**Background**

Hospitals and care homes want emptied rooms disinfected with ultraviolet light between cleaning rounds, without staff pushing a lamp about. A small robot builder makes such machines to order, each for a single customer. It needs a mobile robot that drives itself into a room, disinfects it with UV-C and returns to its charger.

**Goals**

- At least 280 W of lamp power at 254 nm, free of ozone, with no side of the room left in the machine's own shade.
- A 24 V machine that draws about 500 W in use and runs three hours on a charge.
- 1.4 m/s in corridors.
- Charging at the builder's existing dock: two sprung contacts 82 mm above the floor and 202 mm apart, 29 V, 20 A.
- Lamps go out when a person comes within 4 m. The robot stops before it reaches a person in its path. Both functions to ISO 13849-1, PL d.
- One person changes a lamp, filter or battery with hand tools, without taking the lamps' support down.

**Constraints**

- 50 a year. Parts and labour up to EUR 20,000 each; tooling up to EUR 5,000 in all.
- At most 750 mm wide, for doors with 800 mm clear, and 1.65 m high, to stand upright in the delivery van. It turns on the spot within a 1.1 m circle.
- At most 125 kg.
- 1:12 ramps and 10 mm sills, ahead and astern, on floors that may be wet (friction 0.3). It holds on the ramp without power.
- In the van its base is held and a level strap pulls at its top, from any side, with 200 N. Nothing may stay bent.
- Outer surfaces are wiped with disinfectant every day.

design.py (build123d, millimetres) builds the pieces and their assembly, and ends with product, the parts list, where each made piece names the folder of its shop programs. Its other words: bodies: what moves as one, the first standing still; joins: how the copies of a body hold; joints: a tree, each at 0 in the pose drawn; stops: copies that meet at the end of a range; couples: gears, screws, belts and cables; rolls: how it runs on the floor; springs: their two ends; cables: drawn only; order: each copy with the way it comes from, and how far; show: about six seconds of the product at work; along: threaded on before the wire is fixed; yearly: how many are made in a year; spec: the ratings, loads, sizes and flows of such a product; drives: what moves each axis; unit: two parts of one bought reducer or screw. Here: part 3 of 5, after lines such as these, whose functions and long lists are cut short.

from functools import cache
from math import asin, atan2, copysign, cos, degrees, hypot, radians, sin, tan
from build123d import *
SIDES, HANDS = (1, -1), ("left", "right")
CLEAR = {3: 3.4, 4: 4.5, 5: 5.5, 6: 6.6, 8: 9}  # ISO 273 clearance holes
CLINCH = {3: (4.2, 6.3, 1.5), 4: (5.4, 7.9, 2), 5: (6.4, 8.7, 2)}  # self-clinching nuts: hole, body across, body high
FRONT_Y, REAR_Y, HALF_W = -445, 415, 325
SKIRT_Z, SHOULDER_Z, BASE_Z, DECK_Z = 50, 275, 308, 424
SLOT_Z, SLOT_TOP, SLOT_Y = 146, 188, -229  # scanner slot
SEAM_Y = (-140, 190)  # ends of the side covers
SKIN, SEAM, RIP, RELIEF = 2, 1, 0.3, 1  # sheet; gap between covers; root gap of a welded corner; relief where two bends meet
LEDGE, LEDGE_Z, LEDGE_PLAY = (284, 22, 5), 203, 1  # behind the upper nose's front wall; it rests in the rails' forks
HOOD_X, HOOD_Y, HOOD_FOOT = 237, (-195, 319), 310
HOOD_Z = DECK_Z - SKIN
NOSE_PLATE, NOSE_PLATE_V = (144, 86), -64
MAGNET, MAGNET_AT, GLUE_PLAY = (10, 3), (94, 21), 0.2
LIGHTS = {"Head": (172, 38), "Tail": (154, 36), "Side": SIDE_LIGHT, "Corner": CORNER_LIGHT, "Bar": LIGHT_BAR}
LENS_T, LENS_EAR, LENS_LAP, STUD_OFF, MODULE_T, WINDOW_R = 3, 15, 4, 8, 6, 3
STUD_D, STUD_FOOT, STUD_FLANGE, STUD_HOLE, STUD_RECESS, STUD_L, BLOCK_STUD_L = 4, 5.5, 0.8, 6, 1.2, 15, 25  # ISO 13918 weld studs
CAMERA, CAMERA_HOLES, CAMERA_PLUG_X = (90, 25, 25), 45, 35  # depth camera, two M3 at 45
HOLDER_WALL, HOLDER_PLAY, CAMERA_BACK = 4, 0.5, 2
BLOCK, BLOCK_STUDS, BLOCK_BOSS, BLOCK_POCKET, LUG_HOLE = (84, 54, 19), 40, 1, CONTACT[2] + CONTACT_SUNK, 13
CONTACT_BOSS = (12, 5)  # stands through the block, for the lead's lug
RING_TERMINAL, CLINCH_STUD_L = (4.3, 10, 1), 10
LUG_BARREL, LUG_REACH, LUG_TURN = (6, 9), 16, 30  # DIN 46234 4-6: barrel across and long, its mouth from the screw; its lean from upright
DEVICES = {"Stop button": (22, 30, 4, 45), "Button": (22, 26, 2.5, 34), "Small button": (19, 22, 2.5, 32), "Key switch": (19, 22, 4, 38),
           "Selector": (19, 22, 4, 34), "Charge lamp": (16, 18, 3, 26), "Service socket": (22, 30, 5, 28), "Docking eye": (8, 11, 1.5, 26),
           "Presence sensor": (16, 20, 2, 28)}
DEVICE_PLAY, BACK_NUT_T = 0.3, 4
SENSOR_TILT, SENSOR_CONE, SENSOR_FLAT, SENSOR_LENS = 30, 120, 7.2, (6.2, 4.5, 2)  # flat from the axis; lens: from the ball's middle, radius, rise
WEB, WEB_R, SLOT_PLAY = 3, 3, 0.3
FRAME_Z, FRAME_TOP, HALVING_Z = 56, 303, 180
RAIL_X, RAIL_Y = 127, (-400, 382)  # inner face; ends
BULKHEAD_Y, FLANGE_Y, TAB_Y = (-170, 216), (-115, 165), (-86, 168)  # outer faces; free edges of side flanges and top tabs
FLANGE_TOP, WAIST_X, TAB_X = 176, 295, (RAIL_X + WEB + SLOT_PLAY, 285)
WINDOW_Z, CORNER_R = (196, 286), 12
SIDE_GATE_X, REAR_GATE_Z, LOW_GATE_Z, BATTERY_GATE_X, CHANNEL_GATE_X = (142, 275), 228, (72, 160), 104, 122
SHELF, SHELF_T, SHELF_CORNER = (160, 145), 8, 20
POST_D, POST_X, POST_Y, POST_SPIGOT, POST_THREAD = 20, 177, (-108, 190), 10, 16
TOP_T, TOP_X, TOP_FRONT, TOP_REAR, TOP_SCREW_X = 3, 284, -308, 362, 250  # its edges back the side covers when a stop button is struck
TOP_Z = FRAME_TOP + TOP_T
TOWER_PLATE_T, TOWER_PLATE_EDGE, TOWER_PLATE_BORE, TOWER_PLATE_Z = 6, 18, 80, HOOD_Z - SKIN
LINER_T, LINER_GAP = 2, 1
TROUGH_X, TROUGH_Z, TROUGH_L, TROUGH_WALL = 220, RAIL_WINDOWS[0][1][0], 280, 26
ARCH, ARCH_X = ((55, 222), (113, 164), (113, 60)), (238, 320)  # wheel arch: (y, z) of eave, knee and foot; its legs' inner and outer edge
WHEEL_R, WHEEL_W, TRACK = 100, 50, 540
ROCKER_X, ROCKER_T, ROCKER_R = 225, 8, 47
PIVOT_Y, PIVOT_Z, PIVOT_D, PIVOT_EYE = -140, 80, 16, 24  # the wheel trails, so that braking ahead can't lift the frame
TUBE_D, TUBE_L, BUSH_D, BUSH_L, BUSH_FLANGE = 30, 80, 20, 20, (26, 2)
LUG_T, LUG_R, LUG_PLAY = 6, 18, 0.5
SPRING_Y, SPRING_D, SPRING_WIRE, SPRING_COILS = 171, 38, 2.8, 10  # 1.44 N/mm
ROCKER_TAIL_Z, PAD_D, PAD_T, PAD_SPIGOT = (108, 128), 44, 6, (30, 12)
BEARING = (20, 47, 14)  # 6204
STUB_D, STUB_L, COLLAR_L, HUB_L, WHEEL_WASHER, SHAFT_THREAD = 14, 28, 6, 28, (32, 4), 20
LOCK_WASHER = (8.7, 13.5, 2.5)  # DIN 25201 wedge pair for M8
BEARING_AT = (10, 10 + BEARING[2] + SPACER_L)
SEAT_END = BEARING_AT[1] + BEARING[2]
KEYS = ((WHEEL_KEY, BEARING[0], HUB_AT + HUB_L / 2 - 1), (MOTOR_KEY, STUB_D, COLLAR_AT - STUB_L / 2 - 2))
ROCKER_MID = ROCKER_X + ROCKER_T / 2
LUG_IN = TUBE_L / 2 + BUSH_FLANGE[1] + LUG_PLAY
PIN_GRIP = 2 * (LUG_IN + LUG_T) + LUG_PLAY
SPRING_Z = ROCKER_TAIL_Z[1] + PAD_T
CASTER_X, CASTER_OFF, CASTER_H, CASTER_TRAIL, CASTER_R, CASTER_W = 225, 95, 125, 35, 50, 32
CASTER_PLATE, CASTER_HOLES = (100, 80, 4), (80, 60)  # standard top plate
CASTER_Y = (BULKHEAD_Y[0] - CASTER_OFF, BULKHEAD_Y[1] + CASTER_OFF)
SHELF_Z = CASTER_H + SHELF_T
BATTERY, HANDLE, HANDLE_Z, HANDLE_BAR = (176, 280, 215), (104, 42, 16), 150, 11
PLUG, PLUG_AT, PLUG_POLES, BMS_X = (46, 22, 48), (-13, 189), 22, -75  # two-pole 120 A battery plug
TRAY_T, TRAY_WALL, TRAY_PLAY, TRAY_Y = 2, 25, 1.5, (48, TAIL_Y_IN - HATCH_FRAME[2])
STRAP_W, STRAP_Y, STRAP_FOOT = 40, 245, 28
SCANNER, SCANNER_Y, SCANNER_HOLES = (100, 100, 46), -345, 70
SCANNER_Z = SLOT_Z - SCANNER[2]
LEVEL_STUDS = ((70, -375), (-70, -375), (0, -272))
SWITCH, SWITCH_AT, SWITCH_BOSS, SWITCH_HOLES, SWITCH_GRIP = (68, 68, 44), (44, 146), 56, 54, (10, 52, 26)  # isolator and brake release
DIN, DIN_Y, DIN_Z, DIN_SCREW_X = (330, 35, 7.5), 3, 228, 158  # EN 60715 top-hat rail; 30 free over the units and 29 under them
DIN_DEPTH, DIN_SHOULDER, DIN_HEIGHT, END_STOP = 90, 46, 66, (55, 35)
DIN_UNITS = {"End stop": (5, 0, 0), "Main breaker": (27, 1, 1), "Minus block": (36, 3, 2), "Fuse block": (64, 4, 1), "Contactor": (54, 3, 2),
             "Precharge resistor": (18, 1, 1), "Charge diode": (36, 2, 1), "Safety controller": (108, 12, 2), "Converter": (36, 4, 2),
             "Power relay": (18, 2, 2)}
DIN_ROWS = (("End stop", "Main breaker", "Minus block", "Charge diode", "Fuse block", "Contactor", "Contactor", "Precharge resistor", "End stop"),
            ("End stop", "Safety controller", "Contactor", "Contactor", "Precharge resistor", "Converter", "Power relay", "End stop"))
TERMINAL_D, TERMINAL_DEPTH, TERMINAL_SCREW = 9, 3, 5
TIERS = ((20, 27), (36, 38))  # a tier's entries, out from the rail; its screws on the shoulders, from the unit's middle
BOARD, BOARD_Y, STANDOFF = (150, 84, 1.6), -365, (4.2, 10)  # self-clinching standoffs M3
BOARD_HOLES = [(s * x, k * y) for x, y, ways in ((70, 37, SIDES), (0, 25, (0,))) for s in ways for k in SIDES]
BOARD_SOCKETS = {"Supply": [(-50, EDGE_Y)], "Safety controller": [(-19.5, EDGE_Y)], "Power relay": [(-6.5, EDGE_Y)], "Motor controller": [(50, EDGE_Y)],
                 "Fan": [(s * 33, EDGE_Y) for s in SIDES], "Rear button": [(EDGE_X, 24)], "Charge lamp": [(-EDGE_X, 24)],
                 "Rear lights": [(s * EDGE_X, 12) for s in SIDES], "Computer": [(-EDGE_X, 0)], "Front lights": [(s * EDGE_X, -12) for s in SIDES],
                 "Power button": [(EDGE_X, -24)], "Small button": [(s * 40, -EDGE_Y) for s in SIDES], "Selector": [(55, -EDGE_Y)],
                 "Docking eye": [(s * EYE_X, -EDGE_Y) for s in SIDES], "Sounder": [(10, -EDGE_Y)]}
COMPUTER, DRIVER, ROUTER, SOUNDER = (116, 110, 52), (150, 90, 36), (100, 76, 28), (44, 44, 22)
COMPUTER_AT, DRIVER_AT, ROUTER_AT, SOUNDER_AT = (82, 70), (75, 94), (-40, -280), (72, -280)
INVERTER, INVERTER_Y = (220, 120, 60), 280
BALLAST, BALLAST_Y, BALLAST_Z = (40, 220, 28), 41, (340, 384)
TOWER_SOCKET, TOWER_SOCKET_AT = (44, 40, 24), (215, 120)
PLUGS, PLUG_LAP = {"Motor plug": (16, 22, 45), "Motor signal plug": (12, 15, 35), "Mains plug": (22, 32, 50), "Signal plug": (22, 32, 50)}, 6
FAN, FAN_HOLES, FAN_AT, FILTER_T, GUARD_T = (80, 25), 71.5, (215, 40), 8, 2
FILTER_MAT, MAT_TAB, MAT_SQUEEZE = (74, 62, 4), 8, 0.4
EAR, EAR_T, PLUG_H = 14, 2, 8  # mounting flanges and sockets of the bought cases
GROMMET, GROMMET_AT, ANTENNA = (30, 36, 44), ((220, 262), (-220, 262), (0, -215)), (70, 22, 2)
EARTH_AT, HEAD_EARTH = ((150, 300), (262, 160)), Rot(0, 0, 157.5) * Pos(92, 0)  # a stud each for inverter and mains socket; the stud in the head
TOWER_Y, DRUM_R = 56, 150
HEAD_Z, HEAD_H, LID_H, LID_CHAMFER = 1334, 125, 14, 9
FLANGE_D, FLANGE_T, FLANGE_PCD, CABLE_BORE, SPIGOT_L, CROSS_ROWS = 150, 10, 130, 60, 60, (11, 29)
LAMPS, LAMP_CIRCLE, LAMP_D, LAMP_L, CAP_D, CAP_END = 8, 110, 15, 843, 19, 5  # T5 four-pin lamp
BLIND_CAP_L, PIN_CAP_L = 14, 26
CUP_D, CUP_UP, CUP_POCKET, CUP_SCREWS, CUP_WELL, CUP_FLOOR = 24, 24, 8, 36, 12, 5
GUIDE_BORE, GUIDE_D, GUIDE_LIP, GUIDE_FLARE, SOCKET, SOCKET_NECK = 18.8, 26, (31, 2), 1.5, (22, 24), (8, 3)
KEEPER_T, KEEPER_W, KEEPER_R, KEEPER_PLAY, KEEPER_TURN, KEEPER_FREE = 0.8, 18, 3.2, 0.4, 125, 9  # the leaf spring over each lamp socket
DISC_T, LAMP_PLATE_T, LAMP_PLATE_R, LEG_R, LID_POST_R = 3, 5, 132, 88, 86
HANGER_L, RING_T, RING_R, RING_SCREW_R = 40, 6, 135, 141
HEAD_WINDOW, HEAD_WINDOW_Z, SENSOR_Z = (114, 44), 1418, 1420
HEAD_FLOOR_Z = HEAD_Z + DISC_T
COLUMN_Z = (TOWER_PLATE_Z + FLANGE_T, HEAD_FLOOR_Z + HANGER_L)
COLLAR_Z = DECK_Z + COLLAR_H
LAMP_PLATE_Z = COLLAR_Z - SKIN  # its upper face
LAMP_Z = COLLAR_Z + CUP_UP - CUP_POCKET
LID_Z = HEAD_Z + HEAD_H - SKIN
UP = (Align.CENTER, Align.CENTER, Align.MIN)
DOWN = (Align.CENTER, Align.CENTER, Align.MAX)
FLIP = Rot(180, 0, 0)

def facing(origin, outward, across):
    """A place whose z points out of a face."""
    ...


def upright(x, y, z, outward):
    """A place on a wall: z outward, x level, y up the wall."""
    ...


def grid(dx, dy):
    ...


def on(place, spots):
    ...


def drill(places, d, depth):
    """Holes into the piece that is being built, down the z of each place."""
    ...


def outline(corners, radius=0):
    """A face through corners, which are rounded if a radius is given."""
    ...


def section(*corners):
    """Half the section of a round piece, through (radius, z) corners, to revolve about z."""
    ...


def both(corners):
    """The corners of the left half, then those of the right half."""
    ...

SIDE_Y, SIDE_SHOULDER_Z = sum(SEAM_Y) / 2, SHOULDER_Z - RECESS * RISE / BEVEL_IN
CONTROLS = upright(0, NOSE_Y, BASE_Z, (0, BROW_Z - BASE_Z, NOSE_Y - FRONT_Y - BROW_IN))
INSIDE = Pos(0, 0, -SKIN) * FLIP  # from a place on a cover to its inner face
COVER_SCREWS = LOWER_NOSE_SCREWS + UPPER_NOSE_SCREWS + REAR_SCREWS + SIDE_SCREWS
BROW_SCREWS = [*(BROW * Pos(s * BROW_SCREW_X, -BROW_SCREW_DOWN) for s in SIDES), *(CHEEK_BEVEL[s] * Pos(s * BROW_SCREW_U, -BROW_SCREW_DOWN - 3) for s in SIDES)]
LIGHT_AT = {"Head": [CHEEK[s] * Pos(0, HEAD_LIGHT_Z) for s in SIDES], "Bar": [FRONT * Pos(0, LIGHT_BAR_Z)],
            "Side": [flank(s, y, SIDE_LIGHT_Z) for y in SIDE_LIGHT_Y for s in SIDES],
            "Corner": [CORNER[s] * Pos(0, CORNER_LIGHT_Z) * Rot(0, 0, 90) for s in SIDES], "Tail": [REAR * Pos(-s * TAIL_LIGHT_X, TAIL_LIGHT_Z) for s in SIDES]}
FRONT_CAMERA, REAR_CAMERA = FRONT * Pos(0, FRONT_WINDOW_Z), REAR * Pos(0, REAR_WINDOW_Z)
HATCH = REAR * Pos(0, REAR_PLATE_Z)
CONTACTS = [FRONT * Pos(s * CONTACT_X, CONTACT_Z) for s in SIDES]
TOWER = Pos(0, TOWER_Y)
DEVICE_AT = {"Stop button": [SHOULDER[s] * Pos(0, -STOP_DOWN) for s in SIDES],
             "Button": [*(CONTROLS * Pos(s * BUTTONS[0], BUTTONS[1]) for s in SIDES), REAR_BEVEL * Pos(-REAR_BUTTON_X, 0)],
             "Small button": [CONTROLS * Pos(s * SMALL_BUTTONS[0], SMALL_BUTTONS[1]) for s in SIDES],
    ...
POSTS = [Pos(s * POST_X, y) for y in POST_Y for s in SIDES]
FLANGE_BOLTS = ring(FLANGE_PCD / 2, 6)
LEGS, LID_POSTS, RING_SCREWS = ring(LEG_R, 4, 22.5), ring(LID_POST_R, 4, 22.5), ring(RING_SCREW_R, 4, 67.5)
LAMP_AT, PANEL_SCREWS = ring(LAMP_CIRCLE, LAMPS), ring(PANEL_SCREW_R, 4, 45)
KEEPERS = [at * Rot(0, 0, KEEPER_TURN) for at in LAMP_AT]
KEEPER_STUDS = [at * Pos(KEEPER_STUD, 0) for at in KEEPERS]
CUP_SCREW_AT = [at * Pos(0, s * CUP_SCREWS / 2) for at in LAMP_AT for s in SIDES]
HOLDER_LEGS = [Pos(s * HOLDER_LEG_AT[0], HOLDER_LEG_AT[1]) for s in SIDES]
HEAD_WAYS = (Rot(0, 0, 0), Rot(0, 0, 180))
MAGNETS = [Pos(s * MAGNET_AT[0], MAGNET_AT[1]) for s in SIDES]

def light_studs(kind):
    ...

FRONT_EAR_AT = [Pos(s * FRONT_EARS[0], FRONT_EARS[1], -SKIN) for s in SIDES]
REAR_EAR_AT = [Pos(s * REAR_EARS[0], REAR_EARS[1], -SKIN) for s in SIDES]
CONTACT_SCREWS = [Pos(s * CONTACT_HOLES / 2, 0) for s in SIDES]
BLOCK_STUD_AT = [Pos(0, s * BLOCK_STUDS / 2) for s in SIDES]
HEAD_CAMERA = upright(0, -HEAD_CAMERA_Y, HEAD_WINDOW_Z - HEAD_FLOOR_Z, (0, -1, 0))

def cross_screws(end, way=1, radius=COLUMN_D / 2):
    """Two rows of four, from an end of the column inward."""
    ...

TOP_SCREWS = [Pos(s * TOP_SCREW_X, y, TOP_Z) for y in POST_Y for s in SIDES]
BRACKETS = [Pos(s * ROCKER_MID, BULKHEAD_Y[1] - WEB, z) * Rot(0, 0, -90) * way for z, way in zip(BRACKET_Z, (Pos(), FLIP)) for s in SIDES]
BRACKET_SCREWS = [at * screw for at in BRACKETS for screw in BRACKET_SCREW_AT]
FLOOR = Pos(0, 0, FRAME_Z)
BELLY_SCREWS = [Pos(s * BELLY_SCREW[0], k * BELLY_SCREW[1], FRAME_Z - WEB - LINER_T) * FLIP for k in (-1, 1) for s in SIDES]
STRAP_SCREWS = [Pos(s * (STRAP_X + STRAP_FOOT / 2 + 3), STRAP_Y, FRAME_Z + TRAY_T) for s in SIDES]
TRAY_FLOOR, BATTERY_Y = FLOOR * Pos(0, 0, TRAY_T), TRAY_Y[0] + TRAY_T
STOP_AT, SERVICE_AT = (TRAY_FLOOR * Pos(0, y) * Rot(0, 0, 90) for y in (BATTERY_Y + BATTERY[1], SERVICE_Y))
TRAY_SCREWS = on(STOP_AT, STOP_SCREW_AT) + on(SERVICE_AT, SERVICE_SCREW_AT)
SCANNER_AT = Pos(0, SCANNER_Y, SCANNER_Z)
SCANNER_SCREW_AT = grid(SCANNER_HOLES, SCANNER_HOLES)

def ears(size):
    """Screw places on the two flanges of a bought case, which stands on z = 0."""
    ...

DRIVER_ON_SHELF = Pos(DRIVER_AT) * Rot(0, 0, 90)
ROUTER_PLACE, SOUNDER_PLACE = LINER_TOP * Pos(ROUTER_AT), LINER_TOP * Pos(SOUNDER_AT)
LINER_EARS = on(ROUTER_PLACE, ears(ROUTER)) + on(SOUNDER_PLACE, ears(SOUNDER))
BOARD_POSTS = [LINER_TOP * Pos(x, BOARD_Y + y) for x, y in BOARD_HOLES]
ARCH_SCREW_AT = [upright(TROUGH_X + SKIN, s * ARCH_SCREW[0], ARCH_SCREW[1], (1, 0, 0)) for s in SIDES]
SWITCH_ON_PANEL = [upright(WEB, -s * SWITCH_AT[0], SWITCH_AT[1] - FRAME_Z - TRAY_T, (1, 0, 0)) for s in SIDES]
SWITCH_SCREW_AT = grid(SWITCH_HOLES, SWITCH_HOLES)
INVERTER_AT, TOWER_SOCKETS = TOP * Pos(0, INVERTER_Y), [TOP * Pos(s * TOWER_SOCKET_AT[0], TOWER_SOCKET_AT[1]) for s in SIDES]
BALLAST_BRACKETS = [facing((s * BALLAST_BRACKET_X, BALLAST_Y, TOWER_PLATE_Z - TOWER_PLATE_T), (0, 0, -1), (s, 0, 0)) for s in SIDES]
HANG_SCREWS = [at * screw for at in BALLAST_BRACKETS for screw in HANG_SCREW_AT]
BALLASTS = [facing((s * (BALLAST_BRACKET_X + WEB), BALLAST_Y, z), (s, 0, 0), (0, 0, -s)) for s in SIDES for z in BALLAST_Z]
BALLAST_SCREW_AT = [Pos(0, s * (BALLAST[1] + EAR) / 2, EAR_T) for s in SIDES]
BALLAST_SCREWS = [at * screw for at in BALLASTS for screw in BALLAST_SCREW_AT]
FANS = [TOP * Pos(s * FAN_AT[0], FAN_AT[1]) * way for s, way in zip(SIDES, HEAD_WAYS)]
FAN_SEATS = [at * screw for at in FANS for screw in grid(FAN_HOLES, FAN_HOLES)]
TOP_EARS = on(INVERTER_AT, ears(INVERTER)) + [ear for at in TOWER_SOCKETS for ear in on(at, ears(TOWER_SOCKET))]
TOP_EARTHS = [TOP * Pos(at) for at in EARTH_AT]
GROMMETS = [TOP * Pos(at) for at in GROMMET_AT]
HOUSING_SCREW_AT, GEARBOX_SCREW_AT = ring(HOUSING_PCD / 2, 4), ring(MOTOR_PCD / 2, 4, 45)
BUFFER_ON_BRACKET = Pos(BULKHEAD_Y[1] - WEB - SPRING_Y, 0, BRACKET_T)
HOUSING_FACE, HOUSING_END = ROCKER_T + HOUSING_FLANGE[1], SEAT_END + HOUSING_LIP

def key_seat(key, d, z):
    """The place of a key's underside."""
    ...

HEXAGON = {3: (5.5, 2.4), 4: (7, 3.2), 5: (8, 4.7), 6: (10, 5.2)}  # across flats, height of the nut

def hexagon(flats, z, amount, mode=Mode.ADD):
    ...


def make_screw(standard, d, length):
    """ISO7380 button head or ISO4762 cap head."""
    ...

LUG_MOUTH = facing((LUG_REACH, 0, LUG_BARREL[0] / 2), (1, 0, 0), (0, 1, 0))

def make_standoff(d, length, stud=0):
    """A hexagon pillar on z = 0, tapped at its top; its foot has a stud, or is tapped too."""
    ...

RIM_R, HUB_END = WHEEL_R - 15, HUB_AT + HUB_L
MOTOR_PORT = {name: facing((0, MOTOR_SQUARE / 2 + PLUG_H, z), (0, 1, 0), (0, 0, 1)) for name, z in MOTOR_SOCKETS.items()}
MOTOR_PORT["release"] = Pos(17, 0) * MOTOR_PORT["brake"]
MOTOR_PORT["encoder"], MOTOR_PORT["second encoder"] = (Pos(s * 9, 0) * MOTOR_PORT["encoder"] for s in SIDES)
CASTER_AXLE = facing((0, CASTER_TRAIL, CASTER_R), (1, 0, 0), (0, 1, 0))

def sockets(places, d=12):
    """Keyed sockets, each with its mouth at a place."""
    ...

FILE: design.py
def row(size, count, y, step):
    """A row of socket mouths on top of a case."""
    return [Pos((k - (count - 1) / 2) * step, y, size[2] + PLUG_H) for k in range(count)]


def entries(size, count, step):
    """A row of socket mouths on the rear wall of a case."""
    return [facing(((k - (count - 1) / 2) * step, size[1] / 2 + PLUG_H, size[2] / 2), (0, 1, 0), (1, 0, 0)) for k in range(count)]


def switch_port(way, along, depth):
    """A socket mouth on a side of a panel switch's case: way points out of that side."""
    out = Vector(way)
    return facing(out * (SWITCH[0] / 2 + PLUG_H) + Vector(-out.Y, out.X) * along + Vector(0, 0, -depth), out, (0, 0, 1))


TOWER_MOUTH = Pos(0, 0, TOWER_SOCKET[2] + PLUG_H)
PORTS = {"Motor controller": row(DRIVER, 7, 30, 17) + row(DRIVER, 2, -25, 40), "Computer": row(COMPUTER, 6, -35, 16) + row(COMPUTER, 4, 0, 26),
         "Router": row(ROUTER, 4, 20, 22) + row(ROUTER, 2, -20, 44), "Inverter": row(INVERTER, 5, -38, 40), "Sounder": row(SOUNDER, 1, 0, 0),
         "Mains socket": entries(TOWER_SOCKET, 2, 20), "Signal socket": entries(TOWER_SOCKET, 3, 14),
         "Isolator": [*(switch_port((0, 1, 0), 22, depth) for depth in (36, 18)), *(switch_port((-1, 0, 0), 0, depth) for depth in (16, 32))],
         "Brake release": [*(switch_port((1, 0, 0), along, 20) for along in (8, -8)), switch_port((0, 1, 0), -26, 20)],
         "Ballast": row(BALLAST, 2, 15 - BALLAST[1] / 2, 18) + row(BALLAST, 2, BALLAST[1] / 2 - 15, 18)}


@cache
def make_case(name, size):
    """A bought unit in a case with two screw flanges."""
    with BuildPart() as unit:
        with BuildSketch(Plane.XY.offset(EAR_T / 2)):
            RectangleRounded(*size[:2], 4)
        extrude(amount=size[2] - EAR_T / 2)
        with GridLocations(size[0] + EAR - 1, 1, 2, 1):
            Box(EAR + 1, size[1], EAR_T, align=UP)
        drill(ears(size), CLEAR[4], EAR_T)
        sockets(PORTS[name])
        if name.endswith("socket"):
            sockets([TOWER_MOUTH], PLUGS["Mains plug"][0])
        if name in ("Computer", "Inverter"):
            with Locations((0, size[1] / 2 - 22, size[2])), GridLocations(10, 1, size[0] // 10 - 2, 1):
                Box(5, 44, 8, align=DOWN, mode=Mode.SUBTRACT)
    return unit.part


@cache
def make_panel_switch(name):
    """Screwed behind a panel, whose back is z = 0; its handle turns a quarter, and stays there."""
    with BuildPart() as switch:
        with BuildSketch():
            RectangleRounded(*SWITCH[:2], 4)
        extrude(amount=-SWITCH[2])
        Cylinder(SWITCH_BOSS / 2, 2 * WEB, align=UP)
        Box(*SWITCH_GRIP, align=UP)
        drill(SWITCH_SCREW_AT, 4, 8)
        sockets(PORTS[name])
    return switch.part


@cache
def make_plug(name):
    """z = 0 is the mouth of its socket. Key and pins aren't drawn"""
    socket, wide, length = PLUGS[name]
    with BuildPart() as plug:
        revolve(section((0, 0), (socket / 2, 0), (socket / 2, -PLUG_LAP), (wide / 2, -PLUG_LAP), (wide / 2, length - PLUG_LAP - 2),
                        (wide / 2 - 2, length - PLUG_LAP), (0, length - PLUG_LAP)), Axis.Z)
    return plug.part


@cache
def make_ballast():
    with BuildPart() as ballast:
        Box(*BALLAST, align=UP)
        chamfer(ballast.edges().filter_by(Axis.Y).group_by(Axis.Z)[-1], 3)
        Box(BALLAST[0], BALLAST[1] + 2 * EAR, EAR_T, align=UP)
        drill(BALLAST_SCREW_AT, CLEAR[4], EAR_T)
        sockets(PORTS["Ballast"])
    return ballast.part


BATTERY_AT = TRAY_FLOOR * Pos(0, BATTERY_Y + BATTERY[1] / 2)
BATTERY_SOCKET = facing((PLUG_AT[0], (BATTERY[1] + PLUG[1]) / 2, PLUG_AT[1]), (1, 0, 0), (0, 0, 1))
BMS_PORT = facing((BMS_X, BATTERY[1] / 2 + PLUG_H, PLUG_AT[1]), (0, 1, 0), (1, 0, 0))
POLES = [Pos(s * PLUG_POLES / 2, 0) for s in SIDES]


@cache
def make_battery():
    """Handle, plug and data socket are on its rear face."""
    with BuildPart() as pack:
        Box(*BATTERY, align=UP)
        chamfer(pack.edges().filter_by(Axis.Y), 3)
        with BuildSketch(Plane((0, BATTERY[1] / 2, HANDLE_Z))):
            Rectangle(*HANDLE[:2], align=(Align.CENTER, Align.MIN))
            Rectangle(HANDLE[0] - HANDLE_BAR, HANDLE[1] - HANDLE_BAR, align=(Align.CENTER, Align.MIN), mode=Mode.SUBTRACT)
        extrude(amount=HANDLE[2] / 2, both=True)
        with Locations(BATTERY_SOCKET):
            Box(*PLUG, align=DOWN)
        drill(on(BATTERY_SOCKET, POLES), 11, 15)
        sockets([BMS_PORT])
    return pack.part


@cache
def make_battery_plug():
    with BuildPart() as plug:
        Box(*PLUG, align=UP)
        with Locations(*POLES):
            Cylinder(5.5, 15, align=DOWN)
    return plug.part


@cache
def make_din_rail():
    length, width, height = DIN
    lip, web = width / 2, width / 2 - 4
    with BuildPart() as rail:
        extrude(Plane.YZ * outline(both([(web, 0), (web, height - 1), (lip, height - 1), (lip, height), (web - 1, height), (web - 1, 1)])), length / 2, both=True)
        drill([Pos(s * DIN_SCREW_X, 0, 1) for s in SIDES], CLEAR[4], 1)
    return rail.part


TOP_END, BOTTOM_END = SIDES


def terminal(name, end, column, tier):
    """The floor of a conductor's entry in a unit's top or bottom face; columns count along x, tiers out from the rail."""
    width, columns, _ = DIN_UNITS[name]
    return facing(((column - (columns - 1) / 2) * width / columns, end * (DIN_DEPTH / 2 - TERMINAL_DEPTH), TIERS[tier][0]), (0, end, 0), (1, 0, 0))

@cache
def make_din_module(name):
    """Its foot hooks under both lips of the rail; z = 0 is the rail's underside. Conductors enter from above and below, and the driver from the front."""
    width, columns, tiers = DIN_UNITS[name]
    lip, top, half = DIN[1] / 2, DIN[2], (END_STOP[0] if name == "End stop" else DIN_DEPTH) / 2
    body = [(half, 2), (half, END_STOP[1])] if name == "End stop" else [(half, 2), (half, DIN_SHOULDER), (22, DIN_SHOULDER), (22, DIN_HEIGHT)]
    shape = both([(lip, top), (lip, top - 1), (lip - 2, top - 1), (lip - 2, 2), *body])
    with BuildPart() as module:
        extrude(Plane.YZ * outline(shape), width / 2 - 0.1, both=True)
        for tier in range(tiers):
            entries = [(end, terminal(name, end, k, tier)) for end in SIDES for k in range(columns)]
            drill([at * Pos(0, 0, TERMINAL_DEPTH) for _, at in entries], min(TERMINAL_D, width / columns - 2), TERMINAL_DEPTH)
            drill([Pos(at.position.X, end * TIERS[tier][1], DIN_SHOULDER) for end, at in entries], TERMINAL_SCREW, TERMINAL_DEPTH)
        if name == "Main breaker":
            with Locations((0, -6, DIN_HEIGHT)):
                Box(12, 6, 8, align=UP)
        if name == "Fuse block":
            with Locations((0, -6, DIN_HEIGHT)), GridLocations(width / columns, 1, columns, 1):
                Box(9, 29, 8, align=UP)
    return module.part


@cache
def make_fan():
    with BuildPart() as fan:
        with BuildSketch():
            RectangleRounded(FAN[0], FAN[0], 4)
            Circle(FAN[0] / 2 - 2, mode=Mode.SUBTRACT)
            Circle(16)
            with PolarLocations(0, 7):
                Rectangle(FAN[0] / 2 - 1, 2, align=(Align.MIN, Align.CENTER))
        extrude(amount=FAN[1])
        drill(on(Pos(0, 0, FAN[1]), grid(FAN_HOLES, FAN_HOLES)), CLEAR[4], FAN[1])
    return fan.part


@cache
def make_grille(thick):
    """The guard on a fan, or the body of the filter cassette under it."""
    with BuildPart() as cassette:
        with BuildSketch():
            RectangleRounded(FAN[0], FAN[0], 4)
            with GridLocations(13, 13, 4, 4):
                Rectangle(11, 11, mode=Mode.SUBTRACT)
        extrude(amount=thick)
        drill(on(Pos(0, 0, thick), grid(FAN_HOLES, FAN_HOLES)), CLEAR[4], thick)
    return cassette.part


MAT_AT = Pos((FAN[0] - FILTER_MAT[0]) / 2, 0, FILTER_T / 2)


@cache
def make_filter_cassette():
    """Its slot opens toward the side cover, so that the mat pulls out while the fan stays."""
    with BuildPart() as cassette:
        add(make_grille(FILTER_T))
        with Locations(MAT_AT):
            Box(*FILTER_MAT, mode=Mode.SUBTRACT)
    return cassette.part


@cache
def make_filter_mat():
    with BuildPart() as mat:
        with Locations((MAT_TAB / 2, 0)):
            Box(FILTER_MAT[0] + MAT_TAB, FILTER_MAT[1], FILTER_MAT[2] + MAT_SQUEEZE)
    return mat.part


@cache
def make_grommet(bore, groove, lip, flare):
    """For 3 mm sheet whose upper face is z = 0. Its bore narrows from both faces to a thin lip."""
    a, b, c, t = bore / 2, groove / 2, lip / 2, GUIDE_LIP[1]
    with BuildPart() as grommet:
        revolve(section((a + flare, t), (c - 1, t), (c, 0), (b, 0), (b, -DISC_T), (c, -DISC_T), (c - 1, -DISC_T - t), (a + flare, -DISC_T - t),
                        (a, 1 - DISC_T), (a, -1)), Axis.Z)
    return grommet.part


SCANNER_PORTS = [facing((x, SCANNER[1] / 2 + PLUG_H, 20), (0, 1, 0), (1, 0, 0)) for x in (25, -25, -5)]  # data; supply and safe outputs; field selection


@cache
def make_scanner():
    """Scans 167 mm above the floor."""
    top = SLOT_TOP - SCANNER_Z - 4
    with BuildPart() as scanner:
        with BuildSketch():
            RectangleRounded(*SCANNER[:2], CORNER_R)
        extrude(amount=SCANNER[2])
        revolve(section((0, SCANNER[2]), (36, SCANNER[2]), (44, top - 5), (44, top), (0, top)), Axis.Z)
        sockets(SCANNER_PORTS)
        drill([at * FLIP for at in SCANNER_SCREW_AT], 5, 10)
    return scanner.part


CAMERA_PORT = Pos(CAMERA_PLUG_X, 0, -CAMERA[2] - HOLDER_WALL) * FLIP
CAMERA_SCREW_AT = [Pos(s * CAMERA_HOLES / 2, 0, -CAMERA[2] - HOLDER_WALL) * FLIP for s in SIDES]


@cache
def make_camera():
    """Its glass lies on z = 0."""
    with BuildPart() as camera:
        with BuildSketch():
            SlotOverall(*CAMERA[:2])
        extrude(amount=-CAMERA[2])
        drill([Pos(x, 0) for x in (-32, -8, 18, 32)], 9, 1)
        drill([Pos(s * CAMERA_HOLES / 2, 0, -CAMERA[2]) * FLIP for s in SIDES], 3, 6)
        with Locations(CAMERA_PORT):
            Cylinder(5, HOLDER_WALL, align=DOWN)
    return camera.part


LIGHT_PLUG = 4


def light_ports(kind):
    """In and out."""
    return [Pos(s * LIGHTS[kind][0] / 4, 0, MODULE_T + LIGHT_PLUG) for s in SIDES]


@cache
def make_light_module(kind):
    length, height = LIGHTS[kind]
    with BuildPart() as module:
        with BuildSketch():
            RectangleRounded(length + 2 * LENS_EAR, height + LENS_LAP, WINDOW_R)
        extrude(amount=MODULE_T)
        drill(on(Pos(0, 0, MODULE_T), light_studs(kind)), CLEAR[STUD_D], MODULE_T)
        with Locations(*light_ports(kind)):
            Box(7, 6, LIGHT_PLUG, align=DOWN)
    return module.part


@cache
def make_antenna():
    with BuildPart() as patch:
        Box(*ANTENNA, align=UP)
    return patch.part


@cache
def make_device(name):
    """A button, switch, socket or sensor for a round hole; z = 0 is the panel's face."""
    thread, wide, high, deep = DEVICES[name]
    with BuildPart() as device:
        Cylinder(wide / 2, high, align=UP)
        fillet(device.edges().sort_by(Axis.Z)[-1], 1)
        Cylinder(thread / 2, deep, align=DOWN)
        if name == "Service socket":
            drill([Pos(0, 0, high)], thread - 4, high + 6)
        elif "utton" in name and name != "Stop button":
            with BuildSketch(Plane.XY.offset(high)):
                Circle(wide / 2 - 3)
                Circle(wide / 2 - 4.5, mode=Mode.SUBTRACT)
            extrude(amount=-1, mode=Mode.SUBTRACT)
        elif name == "Presence sensor":
            (out, radius, rise), gaze = SENSOR_LENS, Rot(SENSOR_TILT, 0, 0)
            with Locations((0, SENSOR_FLAT, 0)):
                Box(thread, thread, deep, align=(Align.CENTER, Align.MIN, Align.MAX), mode=Mode.SUBTRACT)
            with BuildSketch(Plane.XZ) as ball:
                with BuildLine():
                    TangentArc((0, out + rise), (radius, out), tangent=(1, 0))
                    Line((radius, out), (radius + 0.5, out))
                    RadiusArc((radius + 0.5, out), (SENSOR_FLAT, 0), thread / 2)
                    Polyline((SENSOR_FLAT, 0), (0, 0), (0, out + rise))
                make_face()
            revolve(gaze * ball.sketch, Plane(gaze).location.z_axis)
        elif name == "Selector":
            with Locations((0, 0, high)):
                Box(5, wide - 5, 9, align=UP)
    return device.part


@cache
def make_stop_head():
    foot = DEVICES["Stop button"][2]
    with BuildPart() as head:
        revolve(section((0, foot), (10, foot), (10, foot + 6), (16, foot + 8), (16, foot + 19), (0, foot + 19)), Axis.Z)
        fillet(head.edges().sort_by(Axis.Z)[-1], 6)
    return head.part


@cache
def make_key_bow():
    foot = DEVICES["Key switch"][2]
    with BuildPart() as bow:
        with BuildSketch(Plane.XZ):
            with Locations((0, foot + 22)):
                Circle(13)
            with Locations((0, foot)):
                Rectangle(9, 14, align=(Align.CENTER, Align.MIN))
            with Locations((0, foot + 28)):
                Circle(2.5, mode=Mode.SUBTRACT)
        extrude(amount=2.5, both=True)
    return bow.part


@cache
def make_back_nut(thread):
    with BuildPart() as nut:
        hexagon(thread + 3, 0, BACK_NUT_T)
        Hole(thread / 2)
    return nut.part


LAMP_PINS = grid(7.92, 6.35)  # IEC 60061 G10q


@cache
def make_lamp_glass():
    with BuildPart() as glass:
        with Locations((0, 0, LAMP_L / 2)):
            Cylinder(LAMP_D / 2, LAMP_L - 2 * CAP_END)
            Cylinder(LAMP_D / 2 - 1, LAMP_L, mode=Mode.SUBTRACT)
    return glass.part


@cache
def make_lamp_cap(pins):
    length = PIN_CAP_L if pins else BLIND_CAP_L
    with BuildPart() as cap:
        Cylinder(CAP_D / 2, length, align=UP)
        drill([FLIP if pins else Pos(0, 0, length)], LAMP_D, length - CAP_END)
        if pins:
            with Locations(*on(Pos(0, 0, length), LAMP_PINS)):
                Cylinder(1.15, 8, align=UP)
    return cap.part


@cache
def make_lamp_socket():
    with BuildPart() as socket:
        Cylinder(SOCKET[0] / 2, SOCKET[1], align=UP)
        chamfer(socket.edges().sort_by(Axis.Z)[-1], 3)
        Cylinder(SOCKET_NECK[0] / 2, SOCKET[1] + SOCKET_NECK[1], align=UP)
        drill([at * FLIP for at in LAMP_PINS], 2.3, 9)
    return socket.part


# ================================================================ Where every copy stands
def up(z):
    return Pos(0, 0, z)


def across_x(x, y=0, z=0):
    return facing((x, y, z), (1, 0, 0), (0, 1, 0))


def each(places, spots):
    return [place * spot for place in places for spot in spots]


HERE = [Pos()]
AXLES = [facing((s * ROCKER_X, 0, WHEEL_R), (s, 0, 0), (0, s, 0)) for s in SIDES]
PIVOTS = [facing((s * ROCKER_MID, PIVOT_Y, PIVOT_Z), (s, 0, 0), (0, s, 0)) for s in SIDES]
CASTERS = [Pos(s * CASTER_X, y) for y in CASTER_Y for s in SIDES]
SHELVES = [facing((s * (RAIL_X + WEB), y, SHELF_Z - SHELF_T / 2), (0, 0, s * k), (s, 0, 0)) for y, k in zip(BULKHEAD_Y, (-1, 1)) for s in SIDES]
HEAD_FLOOR, HEAD_FLANGE = TOWER * up(HEAD_FLOOR_Z), TOWER * up(COLUMN_Z[1] + FLANGE_T)
UNDER_HEAD = [TOWER * up(HEAD_Z)]
CAMERAS = [FRONT_CAMERA * up(-CAMERA_BACK), REAR_CAMERA * up(-CAMERA_BACK), *(HEAD_FLOOR * way * HEAD_CAMERA for way in HEAD_WAYS)]
BEHIND = {kind: each(places, [INSIDE]) for kind, places in LIGHT_AT.items()}
LIGHT_STUDS = {kind: each(places, light_studs(kind)) for kind, places in BEHIND.items()}
HOLDER_STUDS = [REAR_CAMERA * at * FLIP for at in REAR_EAR_AT]
BLOCK_STUD_PLACES = each(each(CONTACTS, [INSIDE]), BLOCK_STUD_AT)
HOOD_EARTH = [Pos(POST_X + POST_D, HOOD_Y[1] - 30, HOOD_Z - SKIN) * FLIP]
CASES = {"Motor controller": (Pos(RAIL_X + WEB, BULKHEAD_Y[1], SHELF_Z) * DRIVER_ON_SHELF, DRIVER),
         "Computer": (Pos(-RAIL_X - WEB - COMPUTER_AT[0], BULKHEAD_Y[1] + COMPUTER_AT[1], SHELF_Z), COMPUTER),
         "Router": (ROUTER_PLACE, ROUTER), "Sounder": (SOUNDER_PLACE, SOUNDER), "Inverter": (INVERTER_AT, INVERTER),
         "Mains socket": (TOWER_SOCKETS[0], TOWER_SOCKET), "Signal socket": (TOWER_SOCKETS[1], TOWER_SOCKET)}
SCREWED_CASES = [name for name in CASES if name not in ("Router", "Sounder")]
EARTHS = [*TOP_EARTHS, HEAD_FLOOR * HEAD_EARTH, HOOD_EARTH[0] * up(STUD_FLANGE)]  # where the ring terminals lie
CONTACT_BACKS = each(CONTACTS, [up(BLOCK_BOSS - SKIN - BLOCK_POCKET) * FLIP])
CONTACT_LUGS = [at * up(CONTACT_BOSS[1]) * Rot(0, 0, s * LUG_TURN - 90) for at, s in zip(CONTACT_BACKS, SIDES)]
DIN_RAILS = [upright(s * (RAIL_X + WEB), DIN_Y, DIN_Z, (s, 0, 0)) for s in SIDES]
DIN_SCREWS = each(DIN_RAILS, [Pos(s * DIN_SCREW_X, 0, 1) for s in SIDES])
ARCH_SCREWS = each(HEAD_WAYS, ARCH_SCREW_AT)
DIN_PLACES = []  # unit, side, place
for k, (s, rail_at, names) in enumerate(zip(SIDES, DIN_RAILS, DIN_ROWS)):
    widths = [DIN_UNITS[name][0] for name in names]
    DIN_PLACES += [(name, k, rail_at * Pos(s * (sum(widths) / 2 - sum(widths[:n]) - widths[n] / 2), 0)) for n, name in enumerate(names)]
BOARD_AT = Pos(0, BOARD_Y, SLOT_TOP + STANDOFF[1])
SWITCH_FACES = on(SERVICE_AT, SWITCH_ON_PANEL)
HATCH_BACK, LAMP_PLATE_AT = HATCH * up(-SKIN), TOWER * up(LAMP_PLATE_Z)
LAMP_FEET = on(TOWER * up(LAMP_Z), LAMP_AT)
NUT_SINK = DRUM_R - SKIN - ((DRUM_R - SKIN) ** 2 - ((DEVICES["Presence sensor"][0] + 3) / 2) ** 2) ** 0.5  # a flat nut in the round drum

AT = {
    "Front floor": HERE, "Rear floor": HERE, "Rail": [across_x(RAIL_X), across_x(-RAIL_X - WEB)], "Front bulkhead": HERE, "Rear bulkhead": HERE,
    "Slot liner": HERE, "Battery tray": HERE, "Front shelf": SHELVES[:2], "Rear shelf": SHELVES[2:], "Deck post": on(up(FRAME_TOP), POSTS),
    "Pivot lug": [across_x(s * ROCKER_MID + face, PIVOT_Y, PIVOT_Z) for s in SIDES for face in (-LUG_IN, LUG_IN + LUG_T)],
    "Cable trough": HEAD_WAYS, "Wheel arch": HEAD_WAYS, "Belly plate": [FLOOR * up(-WEB) * Rot(0, 0, 90)], "Buffer bracket": BRACKETS,
    "Droop buffer": each(BRACKETS[:2], [BUFFER_ON_BRACKET]), "Bump buffer": each(BRACKETS[2:], [BUFFER_ON_BRACKET]),
    "Rocker spring": [Pos(s * ROCKER_MID, SPRING_Y, SPRING_Z) for s in SIDES],
    "Pivot pin": each(PIVOTS, [up(LUG_IN + LUG_T) * FLIP]), "Pivot clip": each(PIVOTS, [up(LUG_IN + LUG_T - PIN_GRIP) * FLIP * Rot(0, 0, -90)]),

    "Rocker plate": [across_x(s * ROCKER_MID + ROCKER_T / 2, 0, WHEEL_R) for s in SIDES], "Pivot tube": each(PIVOTS, [up(-TUBE_L / 2)]),
    "Spring pad": [Pos(s * ROCKER_MID, SPRING_Y, ROCKER_TAIL_Z[1]) for s in SIDES], "Pivot bush": each(PIVOTS, [up(TUBE_L / 2), FLIP * up(TUBE_L / 2)]),
    **{name: AXLES for name in ("Bearing housing", "Wheel shaft", "Wheel core", "Tyre", "Gearbox case", "Gearbox output", "Motor stator", "Motor rotor",
                                "Motor brake", "Motor encoder")},
    "Motor plug": each(AXLES, [MOTOR_PORT["power"]]), "Motor signal plug": each(AXLES, [MOTOR_PORT[name] for name in ("brake", "encoder", "second encoder")]),
    "Bearing inner ring": each(AXLES, [up(z) for z in BEARING_AT]), "Bearing outer ring": each(AXLES, [up(z) for z in BEARING_AT]),
    "Spacer": each(AXLES, [up(z + BEARING[2]) for z in BEARING_AT]), "Circlip": each(AXLES, [up(SEAT_END)]),
    "Wheel key": each(AXLES, [key_seat(*KEYS[0])]), "Motor key": each(AXLES, [key_seat(*KEYS[1])]),
    **{name: each(AXLES, [up(HUB_END + WHEEL_WASHER[1])]) for name in ("Wheel washer", "Lock washer")},
    "Caster plate": CASTERS, "Caster fork": CASTERS, "Caster wheel": each(CASTERS, [CASTER_AXLE]),

    "Level nut": [Pos(x, y, z) for z in (FRAME_Z, SCANNER_Z - WEB - HEXAGON[6][1], SCANNER_Z) for x, y in LEVEL_STUDS],
    "Scanner plate": [SCANNER_AT], "Laser scanner": [SCANNER_AT], **{name: [place] for name, (place, _) in CASES.items()},
    "DIN rail": DIN_RAILS, **{name: [at for kind, _, at in DIN_PLACES if kind == name] for name in DIN_UNITS},
    "Board standoff": each(BOARD_POSTS, [up(-LINER_T)]), "Interface board": [BOARD_AT],
    "Service panel": [SERVICE_AT], "Isolator": [SWITCH_FACES[0] * up(-WEB)], "Brake release": [SWITCH_FACES[1] * up(-WEB)],
    "Battery": [BATTERY_AT], "Battery plug": [BATTERY_AT * BATTERY_SOCKET], "Battery strap": [FLOOR * Pos(0, STRAP_Y)],
    "Battery stop": [STOP_AT], "Finger guard": each(FANS, [up(FILTER_T + FAN[1])]), "Liner nut": LINER_EARS,
    "Clinch stud": each(LINER_EARS, [up(-EAR_T - LINER_T)]) + each(TOP_EARTHS, [up(-TOP_T)]) + each(UNDER_HEAD, [HEAD_EARTH, *KEEPER_STUDS]),
    "Top plate": HERE, "Filter cassette": FANS, "Filter mat": each(FANS, [MAT_AT]), "Fan": each(FANS, [up(FILTER_T)]), "Grommet": GROMMETS,
    "Ballast bracket": BALLAST_BRACKETS, "Ballast": BALLASTS, "Mains plug": [TOWER_SOCKETS[0] * TOWER_MOUTH], "Signal plug": [TOWER_SOCKETS[1] * TOWER_MOUTH],

    "Lower nose": HERE, "Upper nose": HERE, "Control panel": HERE, "Rear cover": HERE, "Tower plate": HERE, "Hood": HERE, "Deck panel": HERE,
    "Side cover": [Pos(0, SIDE_Y) * way * Pos(0, -SIDE_Y) for way in HEAD_WAYS], "Hood flank": on(Pos(0, SIDE_Y), HEAD_WAYS),
    "Hood rib": [facing((0, y + s * SKIN / 2, 0), (0, -s, 0), (s, 0, 0)) for y in (SEAM_Y[0] + SKIN / 2, SEAM_Y[1] - SKIN / 2) for s in SIDES],
    "Nose ledge": [Pos(0, FRONT_Y + SKIN, LEDGE_Z)],
    "Nose plate": [CONTROLS * Pos(0, NOSE_PLATE_V)], "Antenna": [CONTROLS * Pos(0, NOSE_PLATE_V + s * (ANTENNA[1] / 2 + 3)) * FLIP for s in SIDES],
    "Rear plate": [HATCH_BACK], "Hatch frame": [HATCH_BACK], "Magnet": on(HATCH_BACK * up(-MAGNET[1]), MAGNETS),
    **{f"{kind} lens": places for kind, places in BEHIND.items()},
    **{f"{kind} light": each(places, [up(LENS_T)]) for kind, places in BEHIND.items()},
    **{f"{kind} light stud": places for kind, places in LIGHT_STUDS.items()},
    **{f"{kind} light nut": each(places, [up(LENS_T + MODULE_T)]) for kind, places in LIGHT_STUDS.items()},
    "Front camera holder": [FRONT_CAMERA], "Rear camera holder": [REAR_CAMERA], "Head camera holder": on(HEAD_FLOOR, HEAD_WAYS), "Depth camera": CAMERAS,
    "Insert": on(FRONT_CAMERA, FRONT_EAR_AT) + each(on(HEAD_FLOOR, HEAD_WAYS), each(HOLDER_LEGS, [FLIP])),
    "Holder stud": HOLDER_STUDS, "Holder nut": each(HOLDER_STUDS, [up(HOLDER_WALL)]),
    "Contact block": each(CONTACTS, [up(-SKIN)]), "Docking contact": CONTACT_BACKS, "Contact lug": CONTACT_LUGS,
    "Block stud": BLOCK_STUD_PLACES, "Block nut": each(BLOCK_STUD_PLACES, [up(BLOCK[2])]), "Earth stud": HOOD_EARTH, "Earth lug": EARTHS,
    "Earth nut": each(EARTHS, [up(RING_TERMINAL[2])]),
    **DEVICE_AT, "Stop head": DEVICE_AT["Stop button"], "Key": DEVICE_AT["Key switch"],
    **{f"{name} nut": each(places, [INSIDE * up(NUT_SINK if name == "Presence sensor" else 0) * Rot(0, 0, 30)]) for name, places in DEVICE_AT.items()},

    "Column flange": [TOWER * up(TOWER_PLATE_Z), HEAD_FLANGE * FLIP], "Column": [TOWER * up(COLUMN_Z[0])], "Plate leg": on(TOWER * up(TOWER_PLATE_Z), LEGS),
    "Lamp plate": [LAMP_PLATE_AT], "Leg screw": on(LAMP_PLATE_AT, LEGS), "Lamp holder": on(LAMP_PLATE_AT, LAMP_AT),
    "Collar": [TOWER * up(COLLAR_Z - SKIN) * FLIP],
    "Head floor": [HEAD_FLOOR], "Hanger": on(HEAD_FLOOR, FLANGE_BOLTS), "Lamp guide": on(HEAD_FLOOR, LAMP_AT), "Lid post": on(HEAD_FLOOR, LID_POSTS),
    "Head drum": UNDER_HEAD, "Drum ring": [HEAD_FLOOR * up(RING_T)], "Head lid": [TOWER * up(LID_Z) * FLIP],
    "Lamp glass": LAMP_FEET, "Lamp blind cap": LAMP_FEET, "Lamp pin cap": each(LAMP_FEET, [up(LAMP_L - PIN_CAP_L)]), "Lamp socket": each(LAMP_FEET, [up(LAMP_L)]),
    "Lamp keeper": on(HEAD_FLOOR, KEEPERS), "Keeper nut": on(HEAD_FLOOR * up(KEEPER_T), KEEPER_STUDS),
}


def behind(places, depth):
    """The far face of the sheets under screw heads."""
    return each(places, [up(-depth) * FLIP])


# Thin sheet takes its screws in self-clinching nuts: copy of the sheet, thread, places
CLINCHED = [
    ("Front floor-1", 5, behind(BELLY_SCREWS[:2], LINER_T + WEB)),
    ("Rear floor-1", 5, behind(BELLY_SCREWS[2:], LINER_T + WEB) + behind(STRAP_SCREWS, TRAY_T + WEB) + behind(TRAY_SCREWS, TRAY_T + 2 * WEB)),
    *((name, 5, behind([at for at in COVER_SCREWS if at.position.Y * BULKHEAD_Y[k] > 0], SKIN + WEB) + behind(TOP_SCREWS[2 * k:2 * k + 2], TOP_T + WEB))
      for k, name in enumerate(("Front bulkhead-1", "Rear bulkhead-1"))),
    *((f"Rail-{k + 1}", 4, behind(DIN_SCREWS[2 * k:2 * k + 2], 1 + WEB)) for k in range(2)),
    *((f"Cable trough-{k + 1}", 4, behind(ARCH_SCREWS[2 * k:2 * k + 2], SKIN + LINER_T)) for k in range(2)),
    *((f"Ballast bracket-{k + 1}", 4, behind(BALLAST_SCREWS[4 * k:4 * k + 4], EAR_T + WEB)) for k in range(2)),
    ("Top plate-1", 4, behind(FAN_SEATS, TOP_T) + behind(TOP_EARS, EAR_T + TOP_T)), ("Control panel-1", 3, behind(BROW_SCREWS, 2 * SKIN)),
]
AT.update({f"Clinch nut M{d}": [at for _, thread, places in CLINCHED if thread == d for at in places] for d in CLINCH})

# Screws: standard, thread, length, places. Those of running gear, frame and tower go in with medium threadlocker, which isn't drawn
SCREWS = {
    "Bracket screw": ("ISO7380", 6, 10, BRACKET_SCREWS),
    "Belly screw": ("ISO7380", 5, 8, BELLY_SCREWS),
    "Caster bolt": ("ISO4762", 8, 12, each(each(CASTERS, [up(CASTER_H - CASTER_PLATE[2]) * FLIP]), grid(*CASTER_HOLES))),
    "Housing screw": ("ISO4762", 6, 16, each(AXLES, on(up(HOUSING_FACE), HOUSING_SCREW_AT))),
    "Gearbox screw": ("ISO4762", 6, 25, each(AXLES, on(up(HOUSING_FACE), GEARBOX_SCREW_AT))),
    "Wheel screw": ("ISO7380", 8, 25, each(AT["Lock washer"], [up(LOCK_WASHER[2])])),
    "Level screw": ("ISO7380", 6, 60, [Pos(x, y, FRAME_Z - WEB) * FLIP for x, y in LEVEL_STUDS]),
    "Scanner screw": ("ISO4762", 5, 10, on(SCANNER_AT * up(-WEB) * FLIP, SCANNER_SCREW_AT)),
    "Case screw": ("ISO4762", 4, 8, [at for place, size in map(CASES.get, SCREWED_CASES) for at in on(place, ears(size))]),
    "Ballast screw": ("ISO4762", 4, 8, BALLAST_SCREWS),
    "Ballast bracket screw": ("ISO7380", 5, 8, HANG_SCREWS),
    "Fan screw": ("ISO4762", 4, 40, each(FAN_SEATS, [up(FILTER_T + FAN[1] + GUARD_T)])),
    "Rail screw": ("ISO7380", 4, 6, DIN_SCREWS),
    "Arch screw": ("ISO7380", 4, 6, ARCH_SCREWS),
    "Board screw": ("ISO7380", 3, 6, [BOARD_AT * Pos(*at, BOARD[2]) for at in BOARD_HOLES]),
    "Tray screw": ("ISO7380", 5, 10, TRAY_SCREWS),
    "Switch screw": ("ISO7380", 4, 8, each(SWITCH_FACES, SWITCH_SCREW_AT)),
    "Strap screw": ("ISO7380", 5, 8, STRAP_SCREWS),
    "Terminal screw": ("ISO4762", 4, 6, each(CONTACT_LUGS, [up(RING_TERMINAL[2])])),
    "Top screw": ("ISO7380", 5, 8, TOP_SCREWS),
    "Cover screw": ("ISO7380", 5, 8, COVER_SCREWS),
    "Brow screw": ("ISO7380", 3, 6, BROW_SCREWS),
    "Bezel screw": ("ISO7380", 4, 8, each(on(FRONT_CAMERA, FRONT_EAR_AT), [up(SKIN)])),
    "Camera screw": ("ISO4762", 3, 8, each(CAMERAS, CAMERA_SCREW_AT)),
    "Contact screw": ("ISO4762", 4, 10, each(each(CONTACTS, [INSIDE * up(BLOCK[2])]), CONTACT_SCREWS)),
    "Deck screw": ("ISO7380", 8, 20, on(up(TOWER_PLATE_Z), POSTS)),
    "Panel screw": ("ISO7380", 5, 10, on(TOWER * up(DECK_Z), PANEL_SCREWS)),
    "Flange bolt": ("ISO4762", 6, 20, on(TOWER * up(COLUMN_Z[0]), FLANGE_BOLTS) + on(HEAD_FLANGE, FLANGE_BOLTS)),
    "Column screw": ("ISO7380", 6, 12, on(TOWER, cross_screws(COLUMN_Z[0]) + cross_screws(COLUMN_Z[1], -1))),
    "Cup screw": ("ISO7380", 4, 10, each(AT["Lamp holder"], [up(CUP_FLOOR)])),
    "Collar screw": ("ISO7380", 3, 8, on(TOWER * up(COLLAR_Z), CUP_SCREW_AT)),
    "Hanger screw": ("ISO7380", 6, 12, each(each(UNDER_HEAD, FLANGE_BOLTS), [FLIP])),
    "Post screw": ("ISO7380", 4, 10, each(each(UNDER_HEAD, LID_POSTS), [FLIP]) + on(TOWER * up(HEAD_Z + HEAD_H), LID_POSTS)),
    "Drum screw": ("ISO7380", 4, 10, each(each(UNDER_HEAD, RING_SCREWS), [FLIP])),
    "Holder screw": ("ISO7380", 4, 10, each(each(each(UNDER_HEAD, HEAD_WAYS), HOLDER_LEGS), [FLIP])),
}
AT.update({name: screw[3] for name, screw in SCREWS.items()})
# Hexagon pillars: thread, length, stud
PILLARS = {"Plate leg": (5, LAMP_PLATE_Z - LAMP_PLATE_T - TOWER_PLATE_Z, 10), "Hanger": (6, HANGER_L, 0), "Lid post": (4, LID_Z - HEAD_FLOOR_Z, 0)}


def placed(name, piece):
    return [at * piece for at in AT[name]]


def screws(name):
    return placed(name, make_screw(*SCREWS[name][:3]))


def pillars(name):
    return placed(name, make_standoff(*PILLARS[name]))


def case(name):
    return placed(name, make_case(name, CASES[name][1]))


def din_unit(name):
    return placed(name, make_din_module(name))


def plugs(name):
    return placed(name, make_plug(name))


def device(name):
    return placed(name, make_device(name))


def back_nuts(name):
    return placed(f"{name} nut", make_back_nut(DEVICES[name][0]))


# ================================================================ Cables
RED, BLUE, DARK, GREY, ORANGE, PTFE, EARTH = ("#c0281e plastic", "#2848a8 plastic", "black rubber", "grey plastic", "#e07b1c plastic", "white plastic",
    "#7fb432 plastic")
BEND, BOWDEN_BEND = 3.4, 6  # radius, in diameters
BAY = [RAIL_X + 45 + 5 * k for k in range(17)]  # lanes beside the switchgear; the first six only pass over or under it, the last eight over the arch
IN_TROUGH = [TROUGH_Z + 4.5 + 4 * k for k in range(5)]  # levels under the units
OVER_UNITS = [FRAME_TOP - 5.5 - 4 * k for k in range(5)]
OVER_ARCH = [ARCH[0][1] + 10 + 6 * k for k in range(8)]
CROSSING = [-142 + 6 * k for k in range(14)]  # lanes through the rails' front windows
CHANNEL_X, CHANNEL_Y, CHANNEL_Z = 110, -45, 202  # beside the battery: lane, its start, its lowest lead
NOSE_Z = [236 + 6 * k for k in range(8)]  # levels over the board and the router
SHAFT_Y = (BULKHEAD_Y[0] - 16, BULKHEAD_Y[0] - 34)  # ways down between front bulkhead and slot liner
OUTBOARD, BY_COVER = SIDE_GATE_X[1] - 12, WAIST_X - 10
OVER_MOTORS, OVER_INVERTER, UNDER_BALLASTS = WHEEL_R + 108, TOP_Z + 92, TOP_Z + 4
BALLAST_LANES, BALLAST_ENDS = (60, 146), (-100, 174)  # round the ballast brackets
BORE_RING, IN_HEAD = 23, HEAD_WINDOW_Z - 4  # the lamp leads stand in a ring round the sensor leads
to = dict


def lead(d, finish, start, end, *turns, body="frame", bend=BEND):
    """A cable that leaves and arrives along the z of two sockets. Each turn changes some coordinates; the last bend moves with body."""
    radius, (out, back) = bend * d, (Plane(at).z_dir for at in (start, end))
    corners = [start.position, start.position + out * (radius + 0.1)]
    for turn in turns:
        corners.append(Vector(*(turn.get(axis, value) for axis, value in zip("xyz", corners[-1]))))
    corners += [end.position + back * max((corners[-1] - end.position).dot(back), radius + 0.1), end.position]
    corners = [b for a, b in zip([None, *corners], corners) if a is None or (b - a).length > 0.01]
    corners = [corners[0], *(b for a, b, c in zip(corners, corners[1:], corners[2:]) if (b - a).cross(c - b).length > 0.01), corners[-1]]
    points = [(corners[0], out)]
    for a, b, c in zip(corners, corners[1:], corners[2:]):
        before, after = (b - a).normalized(), (c - b).normalized()
        half = radians(before.get_angle(after) / 2)
        points += [(b - before * radius * tan(half), before), (b + (after - before).normalized() * radius * (1 / cos(half) - 1), (before + after).normalized()),
                   (b + after * radius * tan(half), after)]
    points = [p for p, q in zip(points, [*points[1:], (end.position, 0)]) if p is points[0] or (q[0] - p[0]).length > 0.5] + [(end.position, -back)]
    return {"d": d, "finish": finish, "through": [[body if k >= len(points) - 3 else "frame", xyz(p), xyz(way)] for k, (p, way) in enumerate(points)]}


def xyz(v):
    return [round(c, 3) + 0.0 for c in v]


def port(name, k, copy=0):
    return AT[name][copy] * PORTS[name][k]


def above(name, column, tier=0, copy=0):
    return AT[name][copy] * terminal(name, TOP_END, column, tier)


def below(name, column, tier=0, copy=0):
    return AT[name][copy] * terminal(name, BOTTOM_END, column, tier)


def on_board(name, k=0):
    return BOARD_AT * Pos(*BOARD_SOCKETS[name][k], BOARD[2])


def tail(name, k=0, x=0):
    """The plug at the back of a panel device."""
    return DEVICE_AT[name][k] * Pos(x, 0, -DEVICES[name][3]) * FLIP


def light(kind, k, toward):
    """The socket at that end of a light which lies toward a direction."""
    return max(on(AT[f"{kind} light"][k], light_ports(kind)), key=lambda at: at.position.dot(Vector(toward)))


def plug_end(name, copy=0, at=Pos()):
    return AT[name][copy] * at * up(PLUGS[name][2] - PLUG_LAP)


def abreast(place):
    """A turn into line with a terminal."""
    return to(y=place.position.Y, z=place.position.Z)


def through_grommet(k, dx, dy):
    return to(x=GROMMET_AT[k][0] + dx, y=GROMMET_AT[k][1] + dy)


def over_arch(place, level):
    """A turn that slants to a point over a socket."""
    return to(x=place.position.X, y=place.position.Y, z=OVER_ARCH[level])


def to_level(at, level):
    """A turn to a level over the units, or in the trough, as the terminal lies."""
    return to(z=(OVER_UNITS if at.position.Z > DIN_Z else IN_TROUGH)[level])


def to_lane(at, lane):
    return to(x=copysign(BAY[lane], at.position.X))


def onto(end, level):
    """Along the bay to a terminal, and in over or under it."""
    return to(y=end.position.Y), to_level(end, level), to(x=end.position.X)


def bridge(d, finish, start, end, level):
    """Straight over or under the units of one row."""
    return lead(d, finish, start, end, to_level(start, level), to(x=end.position.X, y=end.position.Y))


def from_row(d, finish, start, end, level, lane, *turns, **more):
    return lead(d, finish, start, end, to_level(start, level), to_lane(start, lane), *turns, **more)


def link(d, finish, start, end, level, lane):
    """Along the bay, between two units of one row."""
    return from_row(d, finish, start, end, level, lane, *onto(end, level))


def from_bay(d, finish, start, end, level, lane, crossing, *turns, **more):
    """Along the trough, and in through the rail's front window."""
    return from_row(d, finish, start, end, level, lane, to(z=IN_TROUGH[level]), to(y=CROSSING[crossing]), *turns, **more)


def inward(d, finish, start, end, level, *turns):
    """From a lower terminal straight through the window behind it."""
    return lead(d, finish, start, end, to_level(start, level), *turns)


def across(d, finish, start, end, level, lane, crossing, far_lane):
    """From one side bay to the other, ahead of the motors."""
    return from_bay(d, finish, start, end, level, lane, crossing, to_lane(end, far_lane), *onto(end, level))


def to_motor(d, start, k, end, level, lane, crossing, rise):
    return from_bay(d, DARK, start, end, level, lane, crossing, to(x=end.position.X), to(z=OVER_MOTORS + rise), body=f"{HANDS[k]} rocker")


def to_controls(start, end, level, lane, height):
    """Ahead through the side gate, and across to a device of the control panel; the rails' arms stay under it."""
    return from_row(3, GREY, start, end, level, lane, to(y=end.position.Y + 2, z=NOSE_Z[height]))


def to_nose(end, level):
    """Up and ahead through the front bulkhead, to a socket on the slot liner."""
    return to(x=end.position.X), to(z=NOSE_Z[level]), to(y=end.position.Y)


def by_channel(end, rise, lane=CHANNEL_X):
    """Astern beside the battery, and out through the rail's rear window."""
    x, y, _ = end.position
    return to(x=lane * x / abs(x), y=CHANNEL_Y, z=CHANNEL_Z + rise), to(y=y)


def from_nose(d, finish, start, end, level, rise):
    return lead(d, finish, start, end, to(z=NOSE_Z[level]), to(y=CROSSING[0]), *by_channel(end, rise))


def to_dock(k):
    """Down and ahead through the front bulkhead, to the barrel of a contact's lug."""
    x, y, z = (DOCK_ENDS[k] * up(4 * BEND + 0.1)).position
    return to(x=SIDES[k] * (BATTERY_GATE_X - 10)), to(z=z), to(y=SHAFT_Y[1]), to(x=x, y=TOP_FRONT), to(y=y)


def to_scanner(k):
    """Down to the height of a scanner socket, and in line with it."""
    x, _, z = (SCANNER_AT * SCANNER_PORTS[k]).position
    return to(z=z), to(x=x, y=SLOT_Y - 20)


DRIVE_A, DRIVE_B, LAMP_A, LAMP_B = range(4)  # the contactors
# All four have one pin-out. The outer columns of a face are common, and the main contact lies between the top and the bottom face.
# The middle column is the coil and the mirror contact; their four-core lead is drawn to one of its four terminals
CONTROL_COLUMN = 1
BATTERY_MINUS, BATTERY_PLUS = on(AT["Battery plug"][0] * up(PLUG[2]), POLES)
DOCK_ENDS = each(CONTACT_LUGS, [LUG_MOUTH])
STUD_TIPS = each(AT["Clinch stud"][len(LINER_EARS):], [up(CLINCH_STUD_L)])
